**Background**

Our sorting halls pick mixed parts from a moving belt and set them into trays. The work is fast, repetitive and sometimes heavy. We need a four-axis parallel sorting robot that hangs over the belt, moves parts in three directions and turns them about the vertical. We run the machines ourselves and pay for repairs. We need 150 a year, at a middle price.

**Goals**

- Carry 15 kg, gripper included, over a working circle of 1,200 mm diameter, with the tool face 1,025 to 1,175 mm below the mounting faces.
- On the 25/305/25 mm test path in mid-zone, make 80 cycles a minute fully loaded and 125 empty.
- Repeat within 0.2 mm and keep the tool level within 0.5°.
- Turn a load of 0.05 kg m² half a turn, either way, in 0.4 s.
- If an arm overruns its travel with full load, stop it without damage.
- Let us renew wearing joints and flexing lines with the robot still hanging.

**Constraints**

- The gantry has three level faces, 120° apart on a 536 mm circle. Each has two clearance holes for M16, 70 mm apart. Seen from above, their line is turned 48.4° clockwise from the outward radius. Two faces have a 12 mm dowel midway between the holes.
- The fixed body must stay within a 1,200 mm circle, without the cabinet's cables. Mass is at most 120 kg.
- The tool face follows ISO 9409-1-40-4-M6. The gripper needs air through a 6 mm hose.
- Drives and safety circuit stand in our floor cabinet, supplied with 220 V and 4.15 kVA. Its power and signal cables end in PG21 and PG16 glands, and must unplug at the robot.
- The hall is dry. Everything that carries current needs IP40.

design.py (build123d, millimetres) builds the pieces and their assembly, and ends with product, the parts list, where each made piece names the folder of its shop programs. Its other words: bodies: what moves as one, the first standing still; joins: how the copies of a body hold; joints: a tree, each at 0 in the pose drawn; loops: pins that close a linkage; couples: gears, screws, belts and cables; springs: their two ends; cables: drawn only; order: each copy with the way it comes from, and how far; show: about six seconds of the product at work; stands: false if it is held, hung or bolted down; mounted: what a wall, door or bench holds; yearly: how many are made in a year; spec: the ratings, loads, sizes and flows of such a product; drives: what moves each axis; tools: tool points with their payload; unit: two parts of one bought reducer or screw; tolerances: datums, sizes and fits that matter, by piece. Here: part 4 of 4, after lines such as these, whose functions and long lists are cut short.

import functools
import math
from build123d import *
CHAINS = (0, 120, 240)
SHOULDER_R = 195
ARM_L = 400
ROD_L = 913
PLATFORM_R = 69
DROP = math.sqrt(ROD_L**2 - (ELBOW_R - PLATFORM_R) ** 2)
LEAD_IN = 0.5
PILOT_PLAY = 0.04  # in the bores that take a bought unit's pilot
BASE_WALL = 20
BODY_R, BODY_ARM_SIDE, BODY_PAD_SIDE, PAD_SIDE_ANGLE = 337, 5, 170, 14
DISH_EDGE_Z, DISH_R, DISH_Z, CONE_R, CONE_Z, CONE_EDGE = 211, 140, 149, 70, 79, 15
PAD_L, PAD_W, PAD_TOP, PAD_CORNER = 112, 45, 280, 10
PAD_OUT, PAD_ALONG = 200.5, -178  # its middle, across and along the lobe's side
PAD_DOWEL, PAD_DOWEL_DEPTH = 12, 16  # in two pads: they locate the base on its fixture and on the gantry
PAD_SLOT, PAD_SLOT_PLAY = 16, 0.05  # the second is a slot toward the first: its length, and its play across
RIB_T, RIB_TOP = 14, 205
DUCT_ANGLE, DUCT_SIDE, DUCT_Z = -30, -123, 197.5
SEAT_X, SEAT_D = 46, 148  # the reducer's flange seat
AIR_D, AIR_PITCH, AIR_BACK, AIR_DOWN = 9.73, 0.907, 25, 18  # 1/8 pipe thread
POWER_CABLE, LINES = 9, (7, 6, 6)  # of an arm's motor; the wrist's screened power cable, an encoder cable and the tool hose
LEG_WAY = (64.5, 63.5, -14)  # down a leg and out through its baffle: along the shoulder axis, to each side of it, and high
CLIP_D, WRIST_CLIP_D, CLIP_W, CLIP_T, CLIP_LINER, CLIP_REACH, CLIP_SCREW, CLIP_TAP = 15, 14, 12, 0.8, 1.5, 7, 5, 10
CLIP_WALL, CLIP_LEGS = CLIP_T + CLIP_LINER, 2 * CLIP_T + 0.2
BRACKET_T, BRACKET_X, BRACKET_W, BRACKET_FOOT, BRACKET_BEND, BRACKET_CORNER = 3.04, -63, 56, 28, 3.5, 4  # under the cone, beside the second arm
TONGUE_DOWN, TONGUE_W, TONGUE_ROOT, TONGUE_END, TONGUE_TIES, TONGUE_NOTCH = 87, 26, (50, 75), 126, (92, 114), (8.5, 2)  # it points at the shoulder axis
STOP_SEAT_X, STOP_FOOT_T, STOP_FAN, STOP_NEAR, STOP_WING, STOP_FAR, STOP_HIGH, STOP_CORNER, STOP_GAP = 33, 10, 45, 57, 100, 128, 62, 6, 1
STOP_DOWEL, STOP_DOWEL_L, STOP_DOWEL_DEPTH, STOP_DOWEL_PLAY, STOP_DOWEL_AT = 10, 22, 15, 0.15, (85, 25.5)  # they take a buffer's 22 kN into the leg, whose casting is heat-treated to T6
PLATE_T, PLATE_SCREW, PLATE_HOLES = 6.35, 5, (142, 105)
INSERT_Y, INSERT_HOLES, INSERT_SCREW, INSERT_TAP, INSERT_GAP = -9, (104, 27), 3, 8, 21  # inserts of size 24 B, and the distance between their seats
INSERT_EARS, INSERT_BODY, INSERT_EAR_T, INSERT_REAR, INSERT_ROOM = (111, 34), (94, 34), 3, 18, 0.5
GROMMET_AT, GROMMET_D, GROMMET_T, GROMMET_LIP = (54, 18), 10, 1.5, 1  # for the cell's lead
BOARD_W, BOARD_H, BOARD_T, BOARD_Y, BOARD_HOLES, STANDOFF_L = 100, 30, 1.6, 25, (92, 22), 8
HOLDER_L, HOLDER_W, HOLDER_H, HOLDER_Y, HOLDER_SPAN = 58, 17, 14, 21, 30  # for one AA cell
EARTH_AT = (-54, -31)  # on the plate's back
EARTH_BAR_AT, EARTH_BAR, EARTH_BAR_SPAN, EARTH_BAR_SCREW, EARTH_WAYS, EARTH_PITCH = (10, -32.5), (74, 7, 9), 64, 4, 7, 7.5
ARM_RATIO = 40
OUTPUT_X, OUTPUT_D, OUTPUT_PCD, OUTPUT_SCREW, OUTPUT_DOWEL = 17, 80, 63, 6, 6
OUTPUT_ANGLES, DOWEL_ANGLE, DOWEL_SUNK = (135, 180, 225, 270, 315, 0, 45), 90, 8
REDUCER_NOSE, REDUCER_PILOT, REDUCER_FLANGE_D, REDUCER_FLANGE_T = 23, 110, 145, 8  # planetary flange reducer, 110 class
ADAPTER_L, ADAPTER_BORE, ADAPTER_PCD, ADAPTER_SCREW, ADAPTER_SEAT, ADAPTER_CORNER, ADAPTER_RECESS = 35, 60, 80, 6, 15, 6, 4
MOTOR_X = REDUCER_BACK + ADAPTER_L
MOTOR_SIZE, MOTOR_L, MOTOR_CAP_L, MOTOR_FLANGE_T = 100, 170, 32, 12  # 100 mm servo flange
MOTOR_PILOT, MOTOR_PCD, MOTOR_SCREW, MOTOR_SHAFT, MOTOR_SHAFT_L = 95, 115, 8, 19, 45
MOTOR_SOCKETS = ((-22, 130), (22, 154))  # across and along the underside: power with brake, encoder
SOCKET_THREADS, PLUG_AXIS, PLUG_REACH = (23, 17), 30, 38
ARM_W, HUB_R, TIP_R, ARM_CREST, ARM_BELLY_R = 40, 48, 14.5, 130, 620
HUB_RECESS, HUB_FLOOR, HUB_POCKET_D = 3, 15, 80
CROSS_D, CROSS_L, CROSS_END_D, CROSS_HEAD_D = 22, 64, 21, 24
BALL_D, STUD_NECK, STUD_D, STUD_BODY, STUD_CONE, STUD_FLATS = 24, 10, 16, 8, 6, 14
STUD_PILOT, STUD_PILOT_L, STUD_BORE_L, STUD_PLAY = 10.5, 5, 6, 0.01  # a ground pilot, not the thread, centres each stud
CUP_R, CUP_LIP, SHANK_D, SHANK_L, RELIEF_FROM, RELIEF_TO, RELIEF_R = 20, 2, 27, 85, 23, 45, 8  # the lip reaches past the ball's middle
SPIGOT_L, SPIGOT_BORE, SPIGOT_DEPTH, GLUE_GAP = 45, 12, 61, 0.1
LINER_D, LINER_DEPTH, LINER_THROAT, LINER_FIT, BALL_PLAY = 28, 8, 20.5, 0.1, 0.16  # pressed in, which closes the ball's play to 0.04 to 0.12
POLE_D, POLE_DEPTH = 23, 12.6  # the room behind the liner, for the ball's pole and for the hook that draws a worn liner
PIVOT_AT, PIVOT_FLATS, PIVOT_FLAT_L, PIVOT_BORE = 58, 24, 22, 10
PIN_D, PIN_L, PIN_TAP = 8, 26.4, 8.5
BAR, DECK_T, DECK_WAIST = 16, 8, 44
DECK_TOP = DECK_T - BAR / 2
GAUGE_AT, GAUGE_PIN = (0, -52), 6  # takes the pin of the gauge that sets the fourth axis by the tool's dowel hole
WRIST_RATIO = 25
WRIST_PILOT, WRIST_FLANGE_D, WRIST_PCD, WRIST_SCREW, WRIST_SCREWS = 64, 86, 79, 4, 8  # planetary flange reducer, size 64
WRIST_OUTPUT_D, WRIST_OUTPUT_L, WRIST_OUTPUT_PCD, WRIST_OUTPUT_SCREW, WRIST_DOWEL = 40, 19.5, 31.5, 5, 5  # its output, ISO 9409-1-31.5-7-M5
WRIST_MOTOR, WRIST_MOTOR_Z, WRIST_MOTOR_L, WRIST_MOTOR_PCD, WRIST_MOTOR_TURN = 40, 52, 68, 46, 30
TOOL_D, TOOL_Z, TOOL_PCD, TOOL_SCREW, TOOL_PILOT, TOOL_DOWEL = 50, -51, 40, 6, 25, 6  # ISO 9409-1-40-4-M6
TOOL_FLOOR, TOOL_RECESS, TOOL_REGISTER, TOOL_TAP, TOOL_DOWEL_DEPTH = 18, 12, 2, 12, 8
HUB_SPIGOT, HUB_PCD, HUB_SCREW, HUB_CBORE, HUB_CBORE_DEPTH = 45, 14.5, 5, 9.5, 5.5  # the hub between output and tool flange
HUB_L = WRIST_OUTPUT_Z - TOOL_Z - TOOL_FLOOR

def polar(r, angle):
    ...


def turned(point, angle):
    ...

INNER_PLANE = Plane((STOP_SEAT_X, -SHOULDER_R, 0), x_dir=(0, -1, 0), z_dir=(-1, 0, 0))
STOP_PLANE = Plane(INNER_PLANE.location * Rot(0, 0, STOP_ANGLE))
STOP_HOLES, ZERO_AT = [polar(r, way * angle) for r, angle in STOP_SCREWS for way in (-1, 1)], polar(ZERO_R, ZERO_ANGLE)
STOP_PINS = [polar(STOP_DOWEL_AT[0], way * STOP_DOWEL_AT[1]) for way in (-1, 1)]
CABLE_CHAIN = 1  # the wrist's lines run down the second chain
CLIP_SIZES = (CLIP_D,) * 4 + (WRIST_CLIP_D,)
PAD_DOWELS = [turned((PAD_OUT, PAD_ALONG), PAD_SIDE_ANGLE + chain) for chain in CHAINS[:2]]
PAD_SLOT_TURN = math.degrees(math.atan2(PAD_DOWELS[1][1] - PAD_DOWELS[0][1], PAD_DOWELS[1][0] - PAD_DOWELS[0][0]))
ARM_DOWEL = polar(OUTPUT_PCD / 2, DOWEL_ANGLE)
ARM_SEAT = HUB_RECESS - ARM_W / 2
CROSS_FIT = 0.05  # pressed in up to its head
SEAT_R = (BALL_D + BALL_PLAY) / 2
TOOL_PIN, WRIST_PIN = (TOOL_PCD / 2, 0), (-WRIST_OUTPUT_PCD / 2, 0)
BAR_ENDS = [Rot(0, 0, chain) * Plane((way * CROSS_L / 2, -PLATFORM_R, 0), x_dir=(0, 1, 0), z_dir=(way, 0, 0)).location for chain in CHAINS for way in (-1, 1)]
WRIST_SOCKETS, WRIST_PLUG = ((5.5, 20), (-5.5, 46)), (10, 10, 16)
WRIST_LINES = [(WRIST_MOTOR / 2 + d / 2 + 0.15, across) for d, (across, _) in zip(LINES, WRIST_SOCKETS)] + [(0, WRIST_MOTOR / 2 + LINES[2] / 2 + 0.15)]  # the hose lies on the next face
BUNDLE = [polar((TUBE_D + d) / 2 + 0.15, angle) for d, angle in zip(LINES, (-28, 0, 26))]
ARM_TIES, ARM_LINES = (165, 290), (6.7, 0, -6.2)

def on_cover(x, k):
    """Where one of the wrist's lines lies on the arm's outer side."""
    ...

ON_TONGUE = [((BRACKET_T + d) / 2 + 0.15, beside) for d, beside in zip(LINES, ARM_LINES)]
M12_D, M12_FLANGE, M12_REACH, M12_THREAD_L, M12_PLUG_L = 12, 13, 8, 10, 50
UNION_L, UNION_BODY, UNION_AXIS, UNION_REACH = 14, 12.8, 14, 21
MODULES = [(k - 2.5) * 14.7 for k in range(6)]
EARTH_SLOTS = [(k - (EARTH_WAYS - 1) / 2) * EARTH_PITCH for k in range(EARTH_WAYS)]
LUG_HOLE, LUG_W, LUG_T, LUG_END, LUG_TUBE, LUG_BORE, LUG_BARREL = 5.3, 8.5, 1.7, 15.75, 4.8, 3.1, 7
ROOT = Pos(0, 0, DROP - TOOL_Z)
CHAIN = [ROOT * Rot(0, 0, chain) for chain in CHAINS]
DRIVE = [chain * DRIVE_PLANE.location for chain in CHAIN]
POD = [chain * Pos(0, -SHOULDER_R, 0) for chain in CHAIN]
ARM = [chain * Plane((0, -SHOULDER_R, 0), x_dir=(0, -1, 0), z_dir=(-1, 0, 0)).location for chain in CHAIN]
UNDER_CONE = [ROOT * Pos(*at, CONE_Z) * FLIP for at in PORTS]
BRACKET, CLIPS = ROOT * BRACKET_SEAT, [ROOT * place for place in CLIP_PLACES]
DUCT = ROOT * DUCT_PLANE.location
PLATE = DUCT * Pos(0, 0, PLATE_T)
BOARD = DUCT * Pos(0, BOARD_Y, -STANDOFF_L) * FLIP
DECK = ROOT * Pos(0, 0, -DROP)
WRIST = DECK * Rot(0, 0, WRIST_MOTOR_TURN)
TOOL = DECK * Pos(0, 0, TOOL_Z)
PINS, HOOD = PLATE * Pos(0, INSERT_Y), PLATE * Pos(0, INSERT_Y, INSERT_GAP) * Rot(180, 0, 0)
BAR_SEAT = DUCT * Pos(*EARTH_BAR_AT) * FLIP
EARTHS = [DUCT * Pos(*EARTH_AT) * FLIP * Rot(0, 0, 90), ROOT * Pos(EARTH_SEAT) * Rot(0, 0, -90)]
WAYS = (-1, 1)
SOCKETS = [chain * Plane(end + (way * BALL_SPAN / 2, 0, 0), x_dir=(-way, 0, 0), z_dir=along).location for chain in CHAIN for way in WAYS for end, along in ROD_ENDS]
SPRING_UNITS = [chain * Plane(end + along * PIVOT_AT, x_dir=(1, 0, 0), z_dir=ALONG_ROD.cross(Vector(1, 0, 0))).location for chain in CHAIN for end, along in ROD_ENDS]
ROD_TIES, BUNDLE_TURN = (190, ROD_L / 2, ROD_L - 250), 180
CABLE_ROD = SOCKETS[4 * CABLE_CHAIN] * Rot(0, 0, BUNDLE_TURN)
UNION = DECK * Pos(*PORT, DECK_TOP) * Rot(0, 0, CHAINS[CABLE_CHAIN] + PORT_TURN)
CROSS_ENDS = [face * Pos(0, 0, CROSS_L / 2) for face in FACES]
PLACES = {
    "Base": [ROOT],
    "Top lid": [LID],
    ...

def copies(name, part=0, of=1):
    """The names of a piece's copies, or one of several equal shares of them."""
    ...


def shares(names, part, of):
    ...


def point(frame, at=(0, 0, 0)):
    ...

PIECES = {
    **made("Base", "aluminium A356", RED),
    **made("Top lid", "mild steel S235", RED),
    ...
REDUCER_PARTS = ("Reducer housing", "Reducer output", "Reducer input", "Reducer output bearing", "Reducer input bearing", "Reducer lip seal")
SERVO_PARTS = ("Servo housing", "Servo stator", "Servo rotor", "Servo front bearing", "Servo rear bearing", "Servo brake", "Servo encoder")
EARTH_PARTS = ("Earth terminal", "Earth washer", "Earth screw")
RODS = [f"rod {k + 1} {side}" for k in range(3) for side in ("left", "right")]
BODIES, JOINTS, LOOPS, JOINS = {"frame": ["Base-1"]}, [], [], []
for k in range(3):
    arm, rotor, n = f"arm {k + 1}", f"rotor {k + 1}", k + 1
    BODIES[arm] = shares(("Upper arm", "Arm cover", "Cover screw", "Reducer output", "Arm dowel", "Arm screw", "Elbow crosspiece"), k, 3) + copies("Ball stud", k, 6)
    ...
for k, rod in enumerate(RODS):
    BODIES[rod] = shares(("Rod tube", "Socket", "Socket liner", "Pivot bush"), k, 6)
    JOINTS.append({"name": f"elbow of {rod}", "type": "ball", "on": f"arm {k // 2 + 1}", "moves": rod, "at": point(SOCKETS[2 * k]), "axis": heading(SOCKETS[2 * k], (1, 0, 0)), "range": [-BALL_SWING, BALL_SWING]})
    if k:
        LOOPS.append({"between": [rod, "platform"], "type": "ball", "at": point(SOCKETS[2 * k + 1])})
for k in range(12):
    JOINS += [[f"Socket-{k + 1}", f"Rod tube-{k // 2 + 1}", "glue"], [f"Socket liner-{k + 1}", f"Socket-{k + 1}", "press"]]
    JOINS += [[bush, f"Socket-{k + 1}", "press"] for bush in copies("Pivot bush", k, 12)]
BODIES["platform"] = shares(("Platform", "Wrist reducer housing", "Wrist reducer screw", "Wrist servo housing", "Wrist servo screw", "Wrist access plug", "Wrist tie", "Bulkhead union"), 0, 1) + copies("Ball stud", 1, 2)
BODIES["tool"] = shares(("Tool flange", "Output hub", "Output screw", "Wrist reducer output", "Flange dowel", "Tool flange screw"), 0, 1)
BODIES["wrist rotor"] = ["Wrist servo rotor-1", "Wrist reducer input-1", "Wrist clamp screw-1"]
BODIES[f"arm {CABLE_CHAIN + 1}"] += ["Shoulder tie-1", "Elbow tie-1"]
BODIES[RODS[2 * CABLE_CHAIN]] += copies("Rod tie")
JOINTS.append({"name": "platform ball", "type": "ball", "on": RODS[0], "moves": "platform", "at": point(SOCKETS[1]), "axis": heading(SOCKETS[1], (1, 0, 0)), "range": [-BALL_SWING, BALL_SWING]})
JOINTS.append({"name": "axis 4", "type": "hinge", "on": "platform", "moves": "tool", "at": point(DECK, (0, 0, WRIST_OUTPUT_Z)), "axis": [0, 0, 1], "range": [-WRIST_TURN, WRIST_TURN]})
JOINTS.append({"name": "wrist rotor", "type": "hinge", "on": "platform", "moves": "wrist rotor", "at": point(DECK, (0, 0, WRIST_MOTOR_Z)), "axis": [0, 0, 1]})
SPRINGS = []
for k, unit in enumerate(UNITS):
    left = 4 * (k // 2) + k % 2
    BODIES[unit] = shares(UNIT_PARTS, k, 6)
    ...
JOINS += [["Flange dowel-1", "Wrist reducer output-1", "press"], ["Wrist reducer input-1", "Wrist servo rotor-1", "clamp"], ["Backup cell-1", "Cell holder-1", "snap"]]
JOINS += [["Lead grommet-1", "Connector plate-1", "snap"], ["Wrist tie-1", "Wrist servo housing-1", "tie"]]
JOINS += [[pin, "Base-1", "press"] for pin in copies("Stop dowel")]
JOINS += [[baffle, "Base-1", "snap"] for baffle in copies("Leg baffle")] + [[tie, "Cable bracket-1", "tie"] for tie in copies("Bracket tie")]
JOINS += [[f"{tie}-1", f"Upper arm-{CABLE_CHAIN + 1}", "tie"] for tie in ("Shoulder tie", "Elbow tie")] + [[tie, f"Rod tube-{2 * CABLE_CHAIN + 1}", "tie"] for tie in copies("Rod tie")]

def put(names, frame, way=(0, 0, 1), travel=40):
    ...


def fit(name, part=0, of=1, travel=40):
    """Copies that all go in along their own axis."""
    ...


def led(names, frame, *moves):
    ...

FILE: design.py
# The order can't say that each clamp screw goes in slack and is tightened through the access hole once the motor is on, that the cables
# are laid before the clips, baffles, plate, lid and shells close them in, that a stand holds platform and rods until the spring units are in,
# or that a spreader holds each spring stretched while its loops pass over the pins, and until the outer links are on
# Each rod is bonded in a jig, with its cups on two master balls 913 +-0.05 apart and its pivot bores on two parallel pins; rods are paired within 0.05.
# Each arm's dowel is pressed in on the bench, by a ram whose nose holds its lands square to the radius; it only slides into the reducer.
# Mastering: an 8 mm pin through each upper lug into the leg is 0 of axes 1 to 3; a gauge from the platform's pin hole to the tool's dowel hole is 0 of axis 4.
DOWN = (0, 0, -1)
ORDER = [{"put": ["Base-1"]}, fit("Wrist power socket"), fit("Wrist encoder socket"), *(fit("Air fitting", k, 4) for k in range(4)), *(fit(name, 1, 2) for name in EARTH_PARTS)]
ORDER += [put(shares(("Harness clip", "Harness clip liner"), k, 4), ROOT) for k in range(4)]
ORDER += [put(["Wrist harness clip-1", "Wrist harness clip liner-1"], ROOT), fit("Clip screw")]
for k in range(3):
    ORDER += [fit("Stop dowel", k, 3, 30), fit("Stop block", k, 3, 20), fit("Stop screw", k, 3, 30), *(fit(name, 2 * k + side, 6) for side in (0, 1) for name in ("Stop buffer", "Buffer screw"))]
ORDER += [put("Cable bracket-1", ROOT, DOWN, 200), fit("Bracket screw")]
for k in range(3):
    ORDER += [
        put(shares(REDUCER_PARTS, k, 3), DRIVE[k], travel=150), fit("Reducer screw", k, 3, 100), fit("Leg baffle", k, 3), fit("Motor adapter", k, 3), fit("Adapter screw", k, 3, 50),
        {"group": f"clamp {k + 1}", "steps": [{"put": copies("Shaft clamp", k, 3)}, fit("Clamp screw", k, 3)]}, put(f"@clamp {k + 1}", DRIVE[k]),
        put(shares(SERVO_PARTS, k, 3), DRIVE[k], travel=80), fit("Motor screw", k, 3, 200), fit("Access plug", k, 3), fit("Power plug", k, 3), fit("Encoder plug", k, 3),
        {"group": f"arm {k + 1}", "steps": [{"put": copies("Upper arm", k, 3)}, fit("Arm dowel", k, 3, 20), fit("Arm cover", k, 3), fit("Cover screw", k, 3), fit("Elbow crosspiece", k, 3, 70), fit("Ball stud", 2 * k, 12), fit("Ball stud", 2 * k + 1, 12)]},
        led([f"@arm {k + 1}"], ARM[k], (0, 0, 12), (250, 0, 0)), fit("Arm screw", k, 3, 50),
    ]
ORDER += [
    {"group": "plate", "steps": [
        {"put": ["Connector plate-1"]}, fit("Lead grommet"), fit("Pin insert"), fit("Insert screw", 0, 2), fit("Earth bar"), fit("Earth bar screw"),
        fit("Board standoff"), fit("Junction board"), fit("Board screw"), fit("Cell holder"), fit("Holder screw"), put("Backup cell-1", PLATE),
        *(fit(name, 0, 2) for name in EARTH_PARTS),
    ]},
    put("@plate", DUCT), fit("Plate screw"),
    {"group": "box", "steps": [{"put": ["Connector box-1"]}, fit("Socket insert", travel=50), fit("Insert screw", 1, 2)]},
    put("@box", DUCT), fit("Box screw", travel=110), fit("Top lid"), fit("Lid screw"),
    {"group": "platform", "steps": [
        {"put": ["Platform-1"]}, fit("Bulkhead union"), put(shares(("Wrist reducer housing", "Wrist reducer output", "Wrist reducer input"), 0, 1), DECK), fit("Wrist reducer screw", travel=60),
        put(["Wrist servo housing-1", "Wrist servo rotor-1"], DECK), fit("Wrist servo screw", travel=110), fit("Wrist clamp screw"), fit("Wrist access plug"),
        *(put(f"{name}-1", DECK, DOWN) for name in ("Flange dowel", "Output hub")), fit("Output screw"), put("Tool flange-1", DECK, DOWN), fit("Tool flange screw"),
        *(fit("Ball stud", k, 12, 20) for k in range(6, 12)),
    ]},
]
for k, rod in enumerate(RODS):
    steps = [{"put": copies("Rod tube", k, 6)}]
    for end in (2 * k, 2 * k + 1):
        rod_end = [{"put": copies("Socket", end, 12)}, fit("Socket liner", end, 12), fit("Pivot bush", 2 * end, 24), fit("Pivot bush", 2 * end + 1, 24)]
        steps += [{"group": f"rod end {end + 1}", "steps": rod_end}, put(f"@rod end {end + 1}", SOCKETS[end], DOWN, SPIGOT_L + 10)]
    ORDER += [{"group": rod, "steps": steps}, led([f"@{rod}"], CHAIN[k // 2], (WAYS[k % 2] * 16, 0, 0), (0, -250, -150))]
    if k == 0:
        ORDER.append(led(["@platform"], ROOT, (20, 0, 0), (0, 0, -200)))
for k, unit in enumerate(SPRING_UNITS):
    for side in (0, 1):
        fork, inner = 2 * k + side, 4 * k + 2 + side
        steps = [{"put": copies("Spring link", inner, 24)}, fit("Pivot pin", fork, 12), fit("Spring pin", fork, 12), fit("Link screw", inner, 24)]
        ORDER += [{"group": f"fork {fork + 1}", "steps": steps}, led([f"@fork {fork + 1}"], unit, (0, 0, -PIN_L - 2), (0, WAYS[k % 2] * 350, 0), (500, 0, 0))]
    ORDER += [fit("Extension spring", k, 6), fit("Spring link", 2 * k, 12), fit("Link screw", 2 * k, 12)]
ORDER += [fit("Wrist power plug", travel=200), fit("Wrist encoder plug", travel=200), *({"put": [tie], "in_place": "tied"} for tie in shares(("Bracket tie", "Shoulder tie", "Elbow tie", "Rod tie", "Wrist tie"), 0, 1))]
for k in range(3):
    ORDER += [
        {"group": f"pod top {k + 1}", "steps": [{"put": copies("Upper pod shell", k, 3)}, fit("Shell insert", k, 3)]}, led([f"@pod top {k + 1}"], POD[k], (300, 0, 0)), fit("Flange screw", 2 * k, 6, 20),
        led(copies("Lower pod shell", k, 3), POD[k], (0, 0, -120)), fit("Seam screw", k, 3, 200), fit("Flange screw", 2 * k + 1, 6, 20),
    ]

CHANNELS, CHANNEL_AXES, ENCODER_ROW, HEADER_ROW = [18.5 * k - 29.75 for k in range(4)], (2, 4, 1, 3), 8, -7  # on the junction board
BATTERY_PLUG, PLUG_H = (-45, 0), 10
MODULE_AXES, OVER_RIBS, CLIP_RUN = (1, 3, 4, 2), RIB_TOP + 21.5, 28
IN_CLIP, IN_WRIST_CLIP = ((-3, 0), (4.5, 0)), ((0, -3.4), (3.05, 2.4), (-3.05, 2.4))  # from the clip's middle: power, encoder, hose
WIRE_BEND, FIXED_BEND, FLEXING_BEND = 2.5, 3.5, 7.5  # bend radii, in diameters


def way(frame, *places, body="frame", bend=None):
    return [(body, (frame * Pos(*at)).position, bend) for at in places]


def cable(d, course, finish="black rubber", bend=FIXED_BEND):
    """A line from corner to corner, each rounded to so many diameters."""
    ways = [(b[1] - a[1]).normalized() for a, b in zip(course, course[1:])]
    through = [(*course[0][:2], ways[0])]
    for (body, at, own), before, after in zip(course[1:], ways, ways[1:]):
        run = (own or bend) * d * math.tan(math.radians(before.get_angle(after)) / 2)
        through += [(body, at - before * run, before), (body, at + after * run, after)] if run > 2 else [(body, at, (before + after).normalized())]
    through.append((*course[-1][:2], ways[-1]))
    return {"d": d, "finish": finish, "through": [[body, [round(v, 2) for v in at], [round(v, 4) for v in to]] for body, at, to in through]}


def from_module(axis, back=75):
    x = MODULES[MODULE_AXES.index(axis)]
    return way(PINS, (x, 0, -INSERT_REAR), (x, 0, -PLATE_T - back))


def from_board(k):
    return way(BOARD, (CHANNELS[k], ENCODER_ROW, BOARD_T + PLUG_H), (CHANNELS[k], ENCODER_ROW, 150))


def to_header(k):
    """From the encoders' module to a channel of the board."""
    start, back = (MODULES[5], 12 - 5 * k), 62 - 4.5 * k
    return way(PINS, (*start, -INSERT_REAR), (*start, -PLATE_T - back)) + way(BOARD, (CHANNELS[k], HEADER_ROW, back - STANDOFF_L), (CHANNELS[k], HEADER_ROW, BOARD_T + PLUG_H))


def into_earth_bar(k, back):
    return way(BAR_SEAT, (EARTH_SLOTS[k], 0, back), (EARTH_SLOTS[k], 0, 2))


def earth_core(module, slot, back):
    return way(PINS, (MODULES[module], -11, -INSERT_REAR), (MODULES[module], -11, -PLATE_T - back)) + into_earth_bar(slot, back)


def through_clip(k, line, before=CLIP_RUN, after=CLIP_RUN):
    across, high = (IN_CLIP if CLIP_SIZES[k] == CLIP_D else IN_WRIST_CLIP)[line]
    return way(CLIPS[k], *((across, run, CLIP_SIZES[k] / 2 + CLIP_WALL + high) for run in (-before, after) if run))


def down_the_leg(k, socket, high=RIB_TOP + CLIP_WALL + CLIP_D / 2):
    """From the top of a leg, past the reducer, through the baffle and under the motor into one of its plugs."""
    (across, along), (x, y, z), under = MOTOR_SOCKETS[socket], LEG_WAY, -MOTOR_SIZE / 2 - PLUG_AXIS
    side = math.copysign(1, across)
    return way(POD[k], (x, side * y, high), (x, side * y, z), (120, side * y, z), (165, side * 59, -72), (208, across, under), (MOTOR_X + along - PLUG_REACH, across, under))


def down_to_cone(k, high, end):
    return way(UNDER_CONE[k], (0, 0, CONE_Z - high), (0, 0, end))


LOBE = DECK * Rot(0, 0, CHAINS[CABLE_CHAIN])
WRIST_LOOPS = (((-88, -150, 104), (-62, -85, 245)), ((-100, -148, 112), (-80, -80, 228)), ((-74, -146, 118), (-30, -106, 245)))  # between the last rod tie and the wrist tie


def to_the_wrist(k, start):
    """From under the cone to the bracket, over the shoulder axis to the arm, round the elbow, down a rod, and in a loop onto the wrist servo.
    The 252 mm between bracket and arm carry themselves, clear of lugs and buffers, and bend to no less than R60 over the arm's range."""
    arm, beside, moving, rod, flexing = ARM[CABLE_CHAIN], ARM_LINES[k], f"arm {CABLE_CHAIN + 1}", RODS[2 * CABLE_CHAIN], {"bend": FLEXING_BEND}
    on_tongue, (x, y) = (TONGUE_DOWN - beside, BRACKET_T / 2 + ON_TONGUE[k][0]), turned(WRIST_LINES[k], -90)
    course = way(UNDER_CONE[k], (0, 0, start), (0, 0, on_tongue[0])) + way(BRACKET, (TONGUE_TIES[0] - 27, *on_tongue)) + way(BRACKET, (TONGUE_END + 29, *on_tongue), **flexing)
    course += way(arm, (45, 32 + beside, 52), on_cover(ARM_TIES[0] - 45, k), on_cover((ARM_TIES[0] + ARM_TIES[1]) / 2, k), on_cover(ARM_TIES[1] + 45, k), (ARM_L + 20 + 2.5 * beside, 15 + 2.5 * beside, 130), body=moving, **flexing)
    course += way(CABLE_ROD, (72, BUNDLE[k][1], 80), *((*BUNDLE[k], z) for z in (ROD_TIES[0] - 30, ROD_TIES[1], ROD_TIES[-1] + 10)), body=rod, **flexing)
    return course + way(LOBE, *WRIST_LOOPS[k], (x, y, WRIST_LOOPS[k][-1][2]), body="platform", **flexing)

def into_wrist_plug(k):
    return way(WRIST, (*WRIST_LINES[k], WRIST_MOTOR_Z + WRIST_SOCKETS[k][1] + WRIST_PLUG[2] / 2), body="platform")


def into_union():
    """Down the wrist servo and round the reducer, inside the sweep of the spring units."""
    return way(WRIST, (*WRIST_LINES[2], WRIST_MOTOR_Z + 6), body="platform") + way(UNION, (UNION_REACH + 24, 0, UNION_AXIS), (6, 0, UNION_AXIS), body="platform")


def into_earth(k):
    return way(EARTHS[k], (34, 0, LUG_TUBE / 2), (LUG_END, 0, LUG_TUBE / 2))


# Supply: the cabinet (220 V, 4.15 kVA), which is left out, holds the main switch and fuses, the four servo drives, the 24 V supply and the
#   stop circuit; its stop buttons and guard switches take the drives' torque away and drop the brakes. Its two cables, with their glands, are left
#   out too: they enter the connector box and end in the socket insert. The robot's cables end at the pin insert.
# Overtravel: the cabinet brakes each arm ahead of its limits; past them its safety circuit takes the drives' torque away and drops the brakes,
#   so that no drive goes on pushing into a buffer. It does the same within 40 ms of an arm's passing 400 degrees a second, wherever the arm stands.
# Rails: motor phases, 220 V from drives 1 to 3 (7 A, limited to 16 A, which gives 355 N m; contacts 40 A) and drive 4 (1.1 A, 3.3 A peak); 24 V from the
#   cabinet's brake outputs (0.8 A a brake; contacts 10 A); 5 V from each drive for its own encoder (0.15 A); 3.6 V from the backup cell (0.1 mA each).
# Motors and brakes 1 to 3: modules 1, 4 and 2 -> 9 mm cable (4 x 1.5 mm2 with earth, 2 x 0.5 mm2) -> the motor's power plug. Each cable is made on the
#   bench; its module, 15 thick, passes between reducer and leg and then clips into the insert's frame.
# Motor 4: module 3 -> wrist power socket under the cone -> plug -> 7 mm screened high-flex cable (4 x 0.75 mm2 with earth) -> the servo's lower plug.
# Encoders 1 to 4: module 6 (5 V, 0 V, data pair and screen of each) -> a channel each of the junction board, which adds the cell and earths the
#   screens by its standoffs -> 6 mm cable (3 screened pairs) -> encoder plug; for axis 4 through the wrist encoder socket and a high-flex cable.
#   A capacitor on the board keeps the counts for ten minutes while the cell is changed.
# Earth: the insert's frame -> 4 mm2 -> earth bar -> a 4 mm2 wire each to the plate's and the base's own screws, and the four motors' earth cores.
# Tool air, 0.5 to 0.7 MPa: fitting on the duct -> 6 mm hose -> fittings in the cone -> 6 mm hose along the second arm -> bulkhead union in the platform.
# The three lines that flex unplug under the cone, and are renewed with base and box shut; the bracket's ties and the wrist tie hold them before each end.
# IP40: lid, plate, box and the three leg baffles shut the base, which holds the board and the wiring; in the vented pods stand only sealed motors, reducers and plugs.
# The cables at the plate are 150 mm longer than drawn, so that it comes off with all still connected
CABLES = [
    cable(POWER_CABLE, from_module(1, 95) + down_the_leg(0, 0, DUCT_Z + INSERT_Y)),
    cable(POWER_CABLE, from_module(2) + through_clip(1, 0, 44) + through_clip(2, 0, 38) + down_the_leg(1, 0)),
    cable(POWER_CABLE, from_module(3) + through_clip(0, 0, 44) + through_clip(3, 0) + down_the_leg(2, 0)),
    cable(LINES[1], from_board(2) + down_the_leg(0, 1, OVER_RIBS)),
    cable(LINES[1], from_board(0) + through_clip(1, 1, after=32) + through_clip(2, 1, after=0) + down_the_leg(1, 1)),
    cable(LINES[1], from_board(3) + way(ROOT, (50, -155, OVER_RIBS + 6)) + through_clip(0, 1, 22, 37) + through_clip(3, 1, 20, 0) + down_the_leg(2, 1)),
    cable(LINES[0], from_module(4) + through_clip(4, 0) + down_to_cone(0, RIB_TOP, -M12_THREAD_L)),
    cable(LINES[1], from_board(1) + through_clip(4, 1, after=33) + down_to_cone(1, OVER_RIBS, -M12_THREAD_L)),
    cable(LINES[2], way(PLACES["Air fitting"][1], (0, 0, 4), (0, 0, 42)) + way(DUCT, (30, -AIR_DOWN, -80), (14, 50, -112)) + way(ROOT, (82, -165, OVER_RIBS + 14)) + through_clip(4, 2) + down_to_cone(2, RIB_TOP + 8, -BASE_WALL - 4), "black plastic"),
    *(cable(LINES[k], to_the_wrist(k, M12_FLANGE + M12_PLUG_L - M12_REACH) + into_wrist_plug(k)) for k in range(2)),
    cable(LINES[2], to_the_wrist(2, 4) + into_union(), "black plastic"),
    *(cable(3, to_header(k), bend=WIRE_BEND) for k in range(4)),
    cable(2, way(DUCT, (HOLDER_L / 2, HOLDER_Y, PLATE_T + 9), (*GROMMET_AT, PLATE_T + 9), (*GROMMET_AT, -38)) + way(BOARD, (BATTERY_PLUG[0] + 6, BATTERY_PLUG[1], 30), (*BATTERY_PLUG, BOARD_T + PLUG_H)), "red plastic", WIRE_BEND),
    *(cable(2, earth_core(k, 5 - k, 36 - 3 * k), "green plastic") for k in range(4)),
    cable(3.5, way(PINS, (MODULES[4], 6, -INSERT_REAR), (MODULES[4], 6, -PLATE_T - 30)) + into_earth_bar(1, 30), "green plastic"),
    cable(3.5, into_earth_bar(6, 48)[::-1] + way(DUCT, (EARTH_AT[0], EARTH_BAR_AT[1] + 8, -48), (EARTH_AT[0], 3, -36)) + into_earth(0), "green plastic"),
    cable(3.5, into_earth_bar(0, 60)[::-1] + into_earth(1), "green plastic"),
]


def arm_angles(x, y, depth):
    """The three arm angles that bring the tool face to a place, counted down from the pads."""
    angles = {}
    for k, chain in enumerate(CHAINS):
        side, out = turned((x, y), -chain)
        out, down = PLATFORM_R - out - SHOULDER_R, depth - PAD_TOP + TOOL_Z
        reach = math.hypot(out, down)
        bend = math.acos((ARM_L**2 + reach**2 + side**2 - ROD_L**2) / (2 * ARM_L * reach))
        angles[f"axis {k + 1}"] = round(math.degrees(math.atan2(down, out) - bend), 1)
    return angles


PICK, PLACE, CARRY, GRIP = (-480, -120), (450, 200), 1015, PAD_TOP + DROP - TOOL_Z - 2
SHOW = [
    {"move": {**arm_angles(*at, depth), "axis 4": turn}, "seconds": seconds}
    for at, depth, turn, seconds in (
        (PICK, CARRY, -180, 0.9), (PICK, GRIP, -180, 0.4), (PICK, CARRY, -180, 0.4), (PLACE, CARRY, 200, 1.2), (PLACE, GRIP, 200, 0.4), (PLACE, CARRY, 200, 0.4),
        ((0, -430), CARRY, 90, 0.8), ((0, -430), GRIP, 90, 0.4), ((0, -430), CARRY, 90, 0.4), ((0, 0), GRIP, 0, 0.7),
    )
]


def bore(at, size="H7", **more):
    return {"at": [round(v, 3) for v in at], "size": size, **more}


ARM_REGISTER = [(OUTPUT_D + PILOT_PLAY) / 2, 0, (HUB_RECESS - ARM_W) / 2]
HUB_REGISTER = [0, (WRIST_OUTPUT_D + PILOT_PLAY) / 2, HUB_L + TOOL_REGISTER / 2]
FLANGE_REGISTER = [(HUB_SPIGOT + PILOT_PLAY) / 2, 0, TOOL_FLOOR + TOOL_REGISTER / 2]
ADAPTER_PILOT, DECK_PILOT = [*polar((ADAPTER_BORE + PILOT_PLAY) / 2, 45), 2], [(WRIST_PILOT + PILOT_PLAY) / 2, 0, DECK_TOP - DECK_T / 2]
PAD_BORE = [*PAD_DOWELS[0], PAD_TOP - PAD_DOWEL_DEPTH / 2]
PAD_SLOT_SIDES = [point(Pos(*PAD_DOWELS[1], PAD_BORE[2]) * Rot(0, 0, PAD_SLOT_TURN), (0, way * (PAD_DOWEL + PAD_SLOT_PLAY) / 2, 0)) for way in WAYS]
STOP_BORES = [[x + (STOP_DOWEL + STOP_DOWEL_PLAY) / 2, y, 3] for x, y in STOP_PINS]
CROSS_SEAT = [(CROSS_D + CROSS_FIT) / 2, 0, 0]
ON_STUD_SEAT, IN_STUD_BORE, STUD_SKIN = (STUD_FLATS / 2, 0, 0), (STUD_PILOT / 2, 0, -STUD_BORE_L / 2), [(STUD_PILOT - STUD_PLAY) / 2, 0, -STUD_PILOT_L / 2]
SOCKET_BORE, LINER_SKIN = [-LINER_DEPTH / 2, LINER_D / 2, 0], [(LINER_D + LINER_FIT) / 2, 0, -LINER_DEPTH / 2]
# Each ball is ground to 24 -0.01 and Ra 0.2, with its middle within 0.01 of the pilot's axis and 26 +-0.01 from the shoulder, so that the spans at elbow
# and platform differ by 0.1 at most. A sphere has no line in this list: every ball is measured on the coordinate machine, from the stud's two datums.
TOLERANCES = {
    "Base": {
        "general": "ISO 2768-mK", "datums": [[*turned((PAD_OUT + PAD_DOWEL, PAD_ALONG), PAD_SIDE_ANGLE), PAD_TOP], PAD_BORE, PAD_SLOT_SIDES[0]],
        "features": [bore(PAD_BORE), {"at": PAD_SLOT_SIDES[1], "place": 0.05}]
        + [bore(turned((SEAT_X - 5, -SHOULDER_R, (REDUCER_PILOT + PILOT_PLAY) / 2), chain), position=0.1) for chain in CHAINS]
        + [bore(point(Rot(0, 0, chain) * INNER_PLANE.location, (*ZERO_AT, (STOP_SEAT_X - SEAT_X) / 2)), position=0.1) for chain in CHAINS]
        + [bore(point(Rot(0, 0, chain) * STOP_PLANE.location, (*at, -STOP_DOWEL_DEPTH / 2)), position=0.1) for chain in CHAINS for at in STOP_PINS],
    },
    "Upper arm": {
        "general": "ISO 2768-mK", "datums": [[OUTPUT_PCD / 4, 0, ARM_SEAT], ARM_REGISTER],
        "features": [bore(ARM_REGISTER), bore((ARM_L, 0, 0), ra=0.8, position=0.1), bore((*ZERO_AT, 0), position=0.05), bore((*ARM_DOWEL, ARM_SEAT + DOWEL_SUNK / 2), position=0.05)],
    },
    "Elbow crosspiece": {
        "general": "ISO 2768-mK", "datums": [point(CROSS_ENDS[1], ON_STUD_SEAT), CROSS_SEAT],
        "features": [bore(CROSS_SEAT, "js7", ra=0.8), {"at": point(CROSS_ENDS[0], ON_STUD_SEAT), "place": 0.02}, *(bore(point(end, IN_STUD_BORE), position=0.03) for end in CROSS_ENDS)],
    },
    "Ball stud": {
        "general": "ISO 2768-mK", "datums": [list(ON_STUD_SEAT), STUD_SKIN],
        "features": [bore(STUD_SKIN, "h6")],
    },
    "Socket": {
        "general": "ISO 2768-mK", "datums": [[-LINER_DEPTH, (LINER_D + POLE_D) / 4, 0], SOCKET_BORE],
        "features": [bore(SOCKET_BORE), bore((0, 0, PIVOT_AT))],
    },
    "Socket liner": {
        "general": "ISO 2768-mK", "datums": [[SEAT_R, 0, -LINER_DEPTH], LINER_SKIN],
        "features": [bore(LINER_SKIN, "h7"), bore((SEAT_R, 0, (CUP_LIP - LEAD_IN) / 2), "JS8", position=0.03)],
    },
    "Stop block": {
        "general": "ISO 2768-mK", "datums": [[STOP_NEAR + 5, 0, 0], STOP_BORES[0]],
        "features": [bore(STOP_BORES[0]), bore(STOP_BORES[1], position=0.05)],
    },
    "Motor adapter": {
        "general": "ISO 2768-mK", "datums": [[*polar(ADAPTER_PCD / 2, 20), 0], ADAPTER_PILOT],
        "features": [bore(ADAPTER_PILOT), bore((*polar((MOTOR_PILOT + PILOT_PLAY) / 2, 20), ADAPTER_L - ADAPTER_RECESS / 2), "H8", position=0.05)],
    },
    "Platform": {
        "general": "ISO 2768-mK", "datums": [[0, WRIST_PILOT / 2 + 3, DECK_TOP], DECK_PILOT],
        "features": [bore(DECK_PILOT), bore((*GAUGE_AT, DECK_TOP - DECK_T / 2))]
        + [bore(point(end, IN_STUD_BORE), position=0.05) for end in BAR_ENDS] + [{"at": point(end, ON_STUD_SEAT), "place": 0.02} for end in BAR_ENDS],
    },
    "Output hub": {
        "general": "ISO 2768-mK", "datums": [[0, 0, HUB_L], HUB_REGISTER],
        "features": [bore(HUB_REGISTER), bore((0, HUB_SPIGOT / 2, (TOOL_REGISTER + 2 * LEAD_IN) / 2), "h7")],
    },
    "Tool flange": {
        "general": "ISO 2768-mK", "datums": [[0, TOOL_PCD / 2, TOOL_FLOOR], FLANGE_REGISTER],
        "features": [bore(FLANGE_REGISTER), bore((*TOOL_PIN, TOOL_DOWEL_DEPTH / 2)), bore((0, TOOL_PILOT / 2, TOOL_RECESS / 2)), bore((0, TOOL_D / 2, TOOL_FLOOR / 2), "h8")],
    },
}

product = {
    "name": "Four-axis delta sorting robot",
    "yearly": 150,
    "pieces": PIECES,
    "bodies": BODIES,
    "joins": JOINS,
    "joints": JOINTS,
    "loops": LOOPS,
    "couples": [{"follows": f"rotor {n}", "drive": f"axis {n}", "ratio": ARM_RATIO, "between": [f"Reducer input-{n}", f"Reducer output-{n}"], "unit": True} for n in (1, 2, 3)]
    + [{"follows": "wrist rotor", "drive": "axis 4", "ratio": WRIST_RATIO, "between": ["Wrist reducer input-1", "Wrist reducer output-1"], "unit": True}],
    "drives": [{"joint": f"axis {n}", "by": [f"Servo stator-{n}", f"Servo rotor-{n}"], "rated": 155, "peak": 355, "speed": 700, "brake": True} for n in (1, 2, 3)]
    + [{"joint": "axis 4", "by": ["Wrist servo housing-1", "Wrist servo rotor-1"], "rated": 7, "peak": 21, "speed": 1200}],
    "tools": [{"on": "Tool flange-1", "at": point(TOOL), "payload_kg": 15}],
    "springs": SPRINGS,
    "cables": CABLES,
    "order": ORDER,
    "show": SHOW,
    "stands": False,
    "mounted": ["Base-1"],
    "tolerances": TOLERANCES,
    "spec": {"grams": 105000, "volts": 220, "watts": 4150, "ip": 40},
}
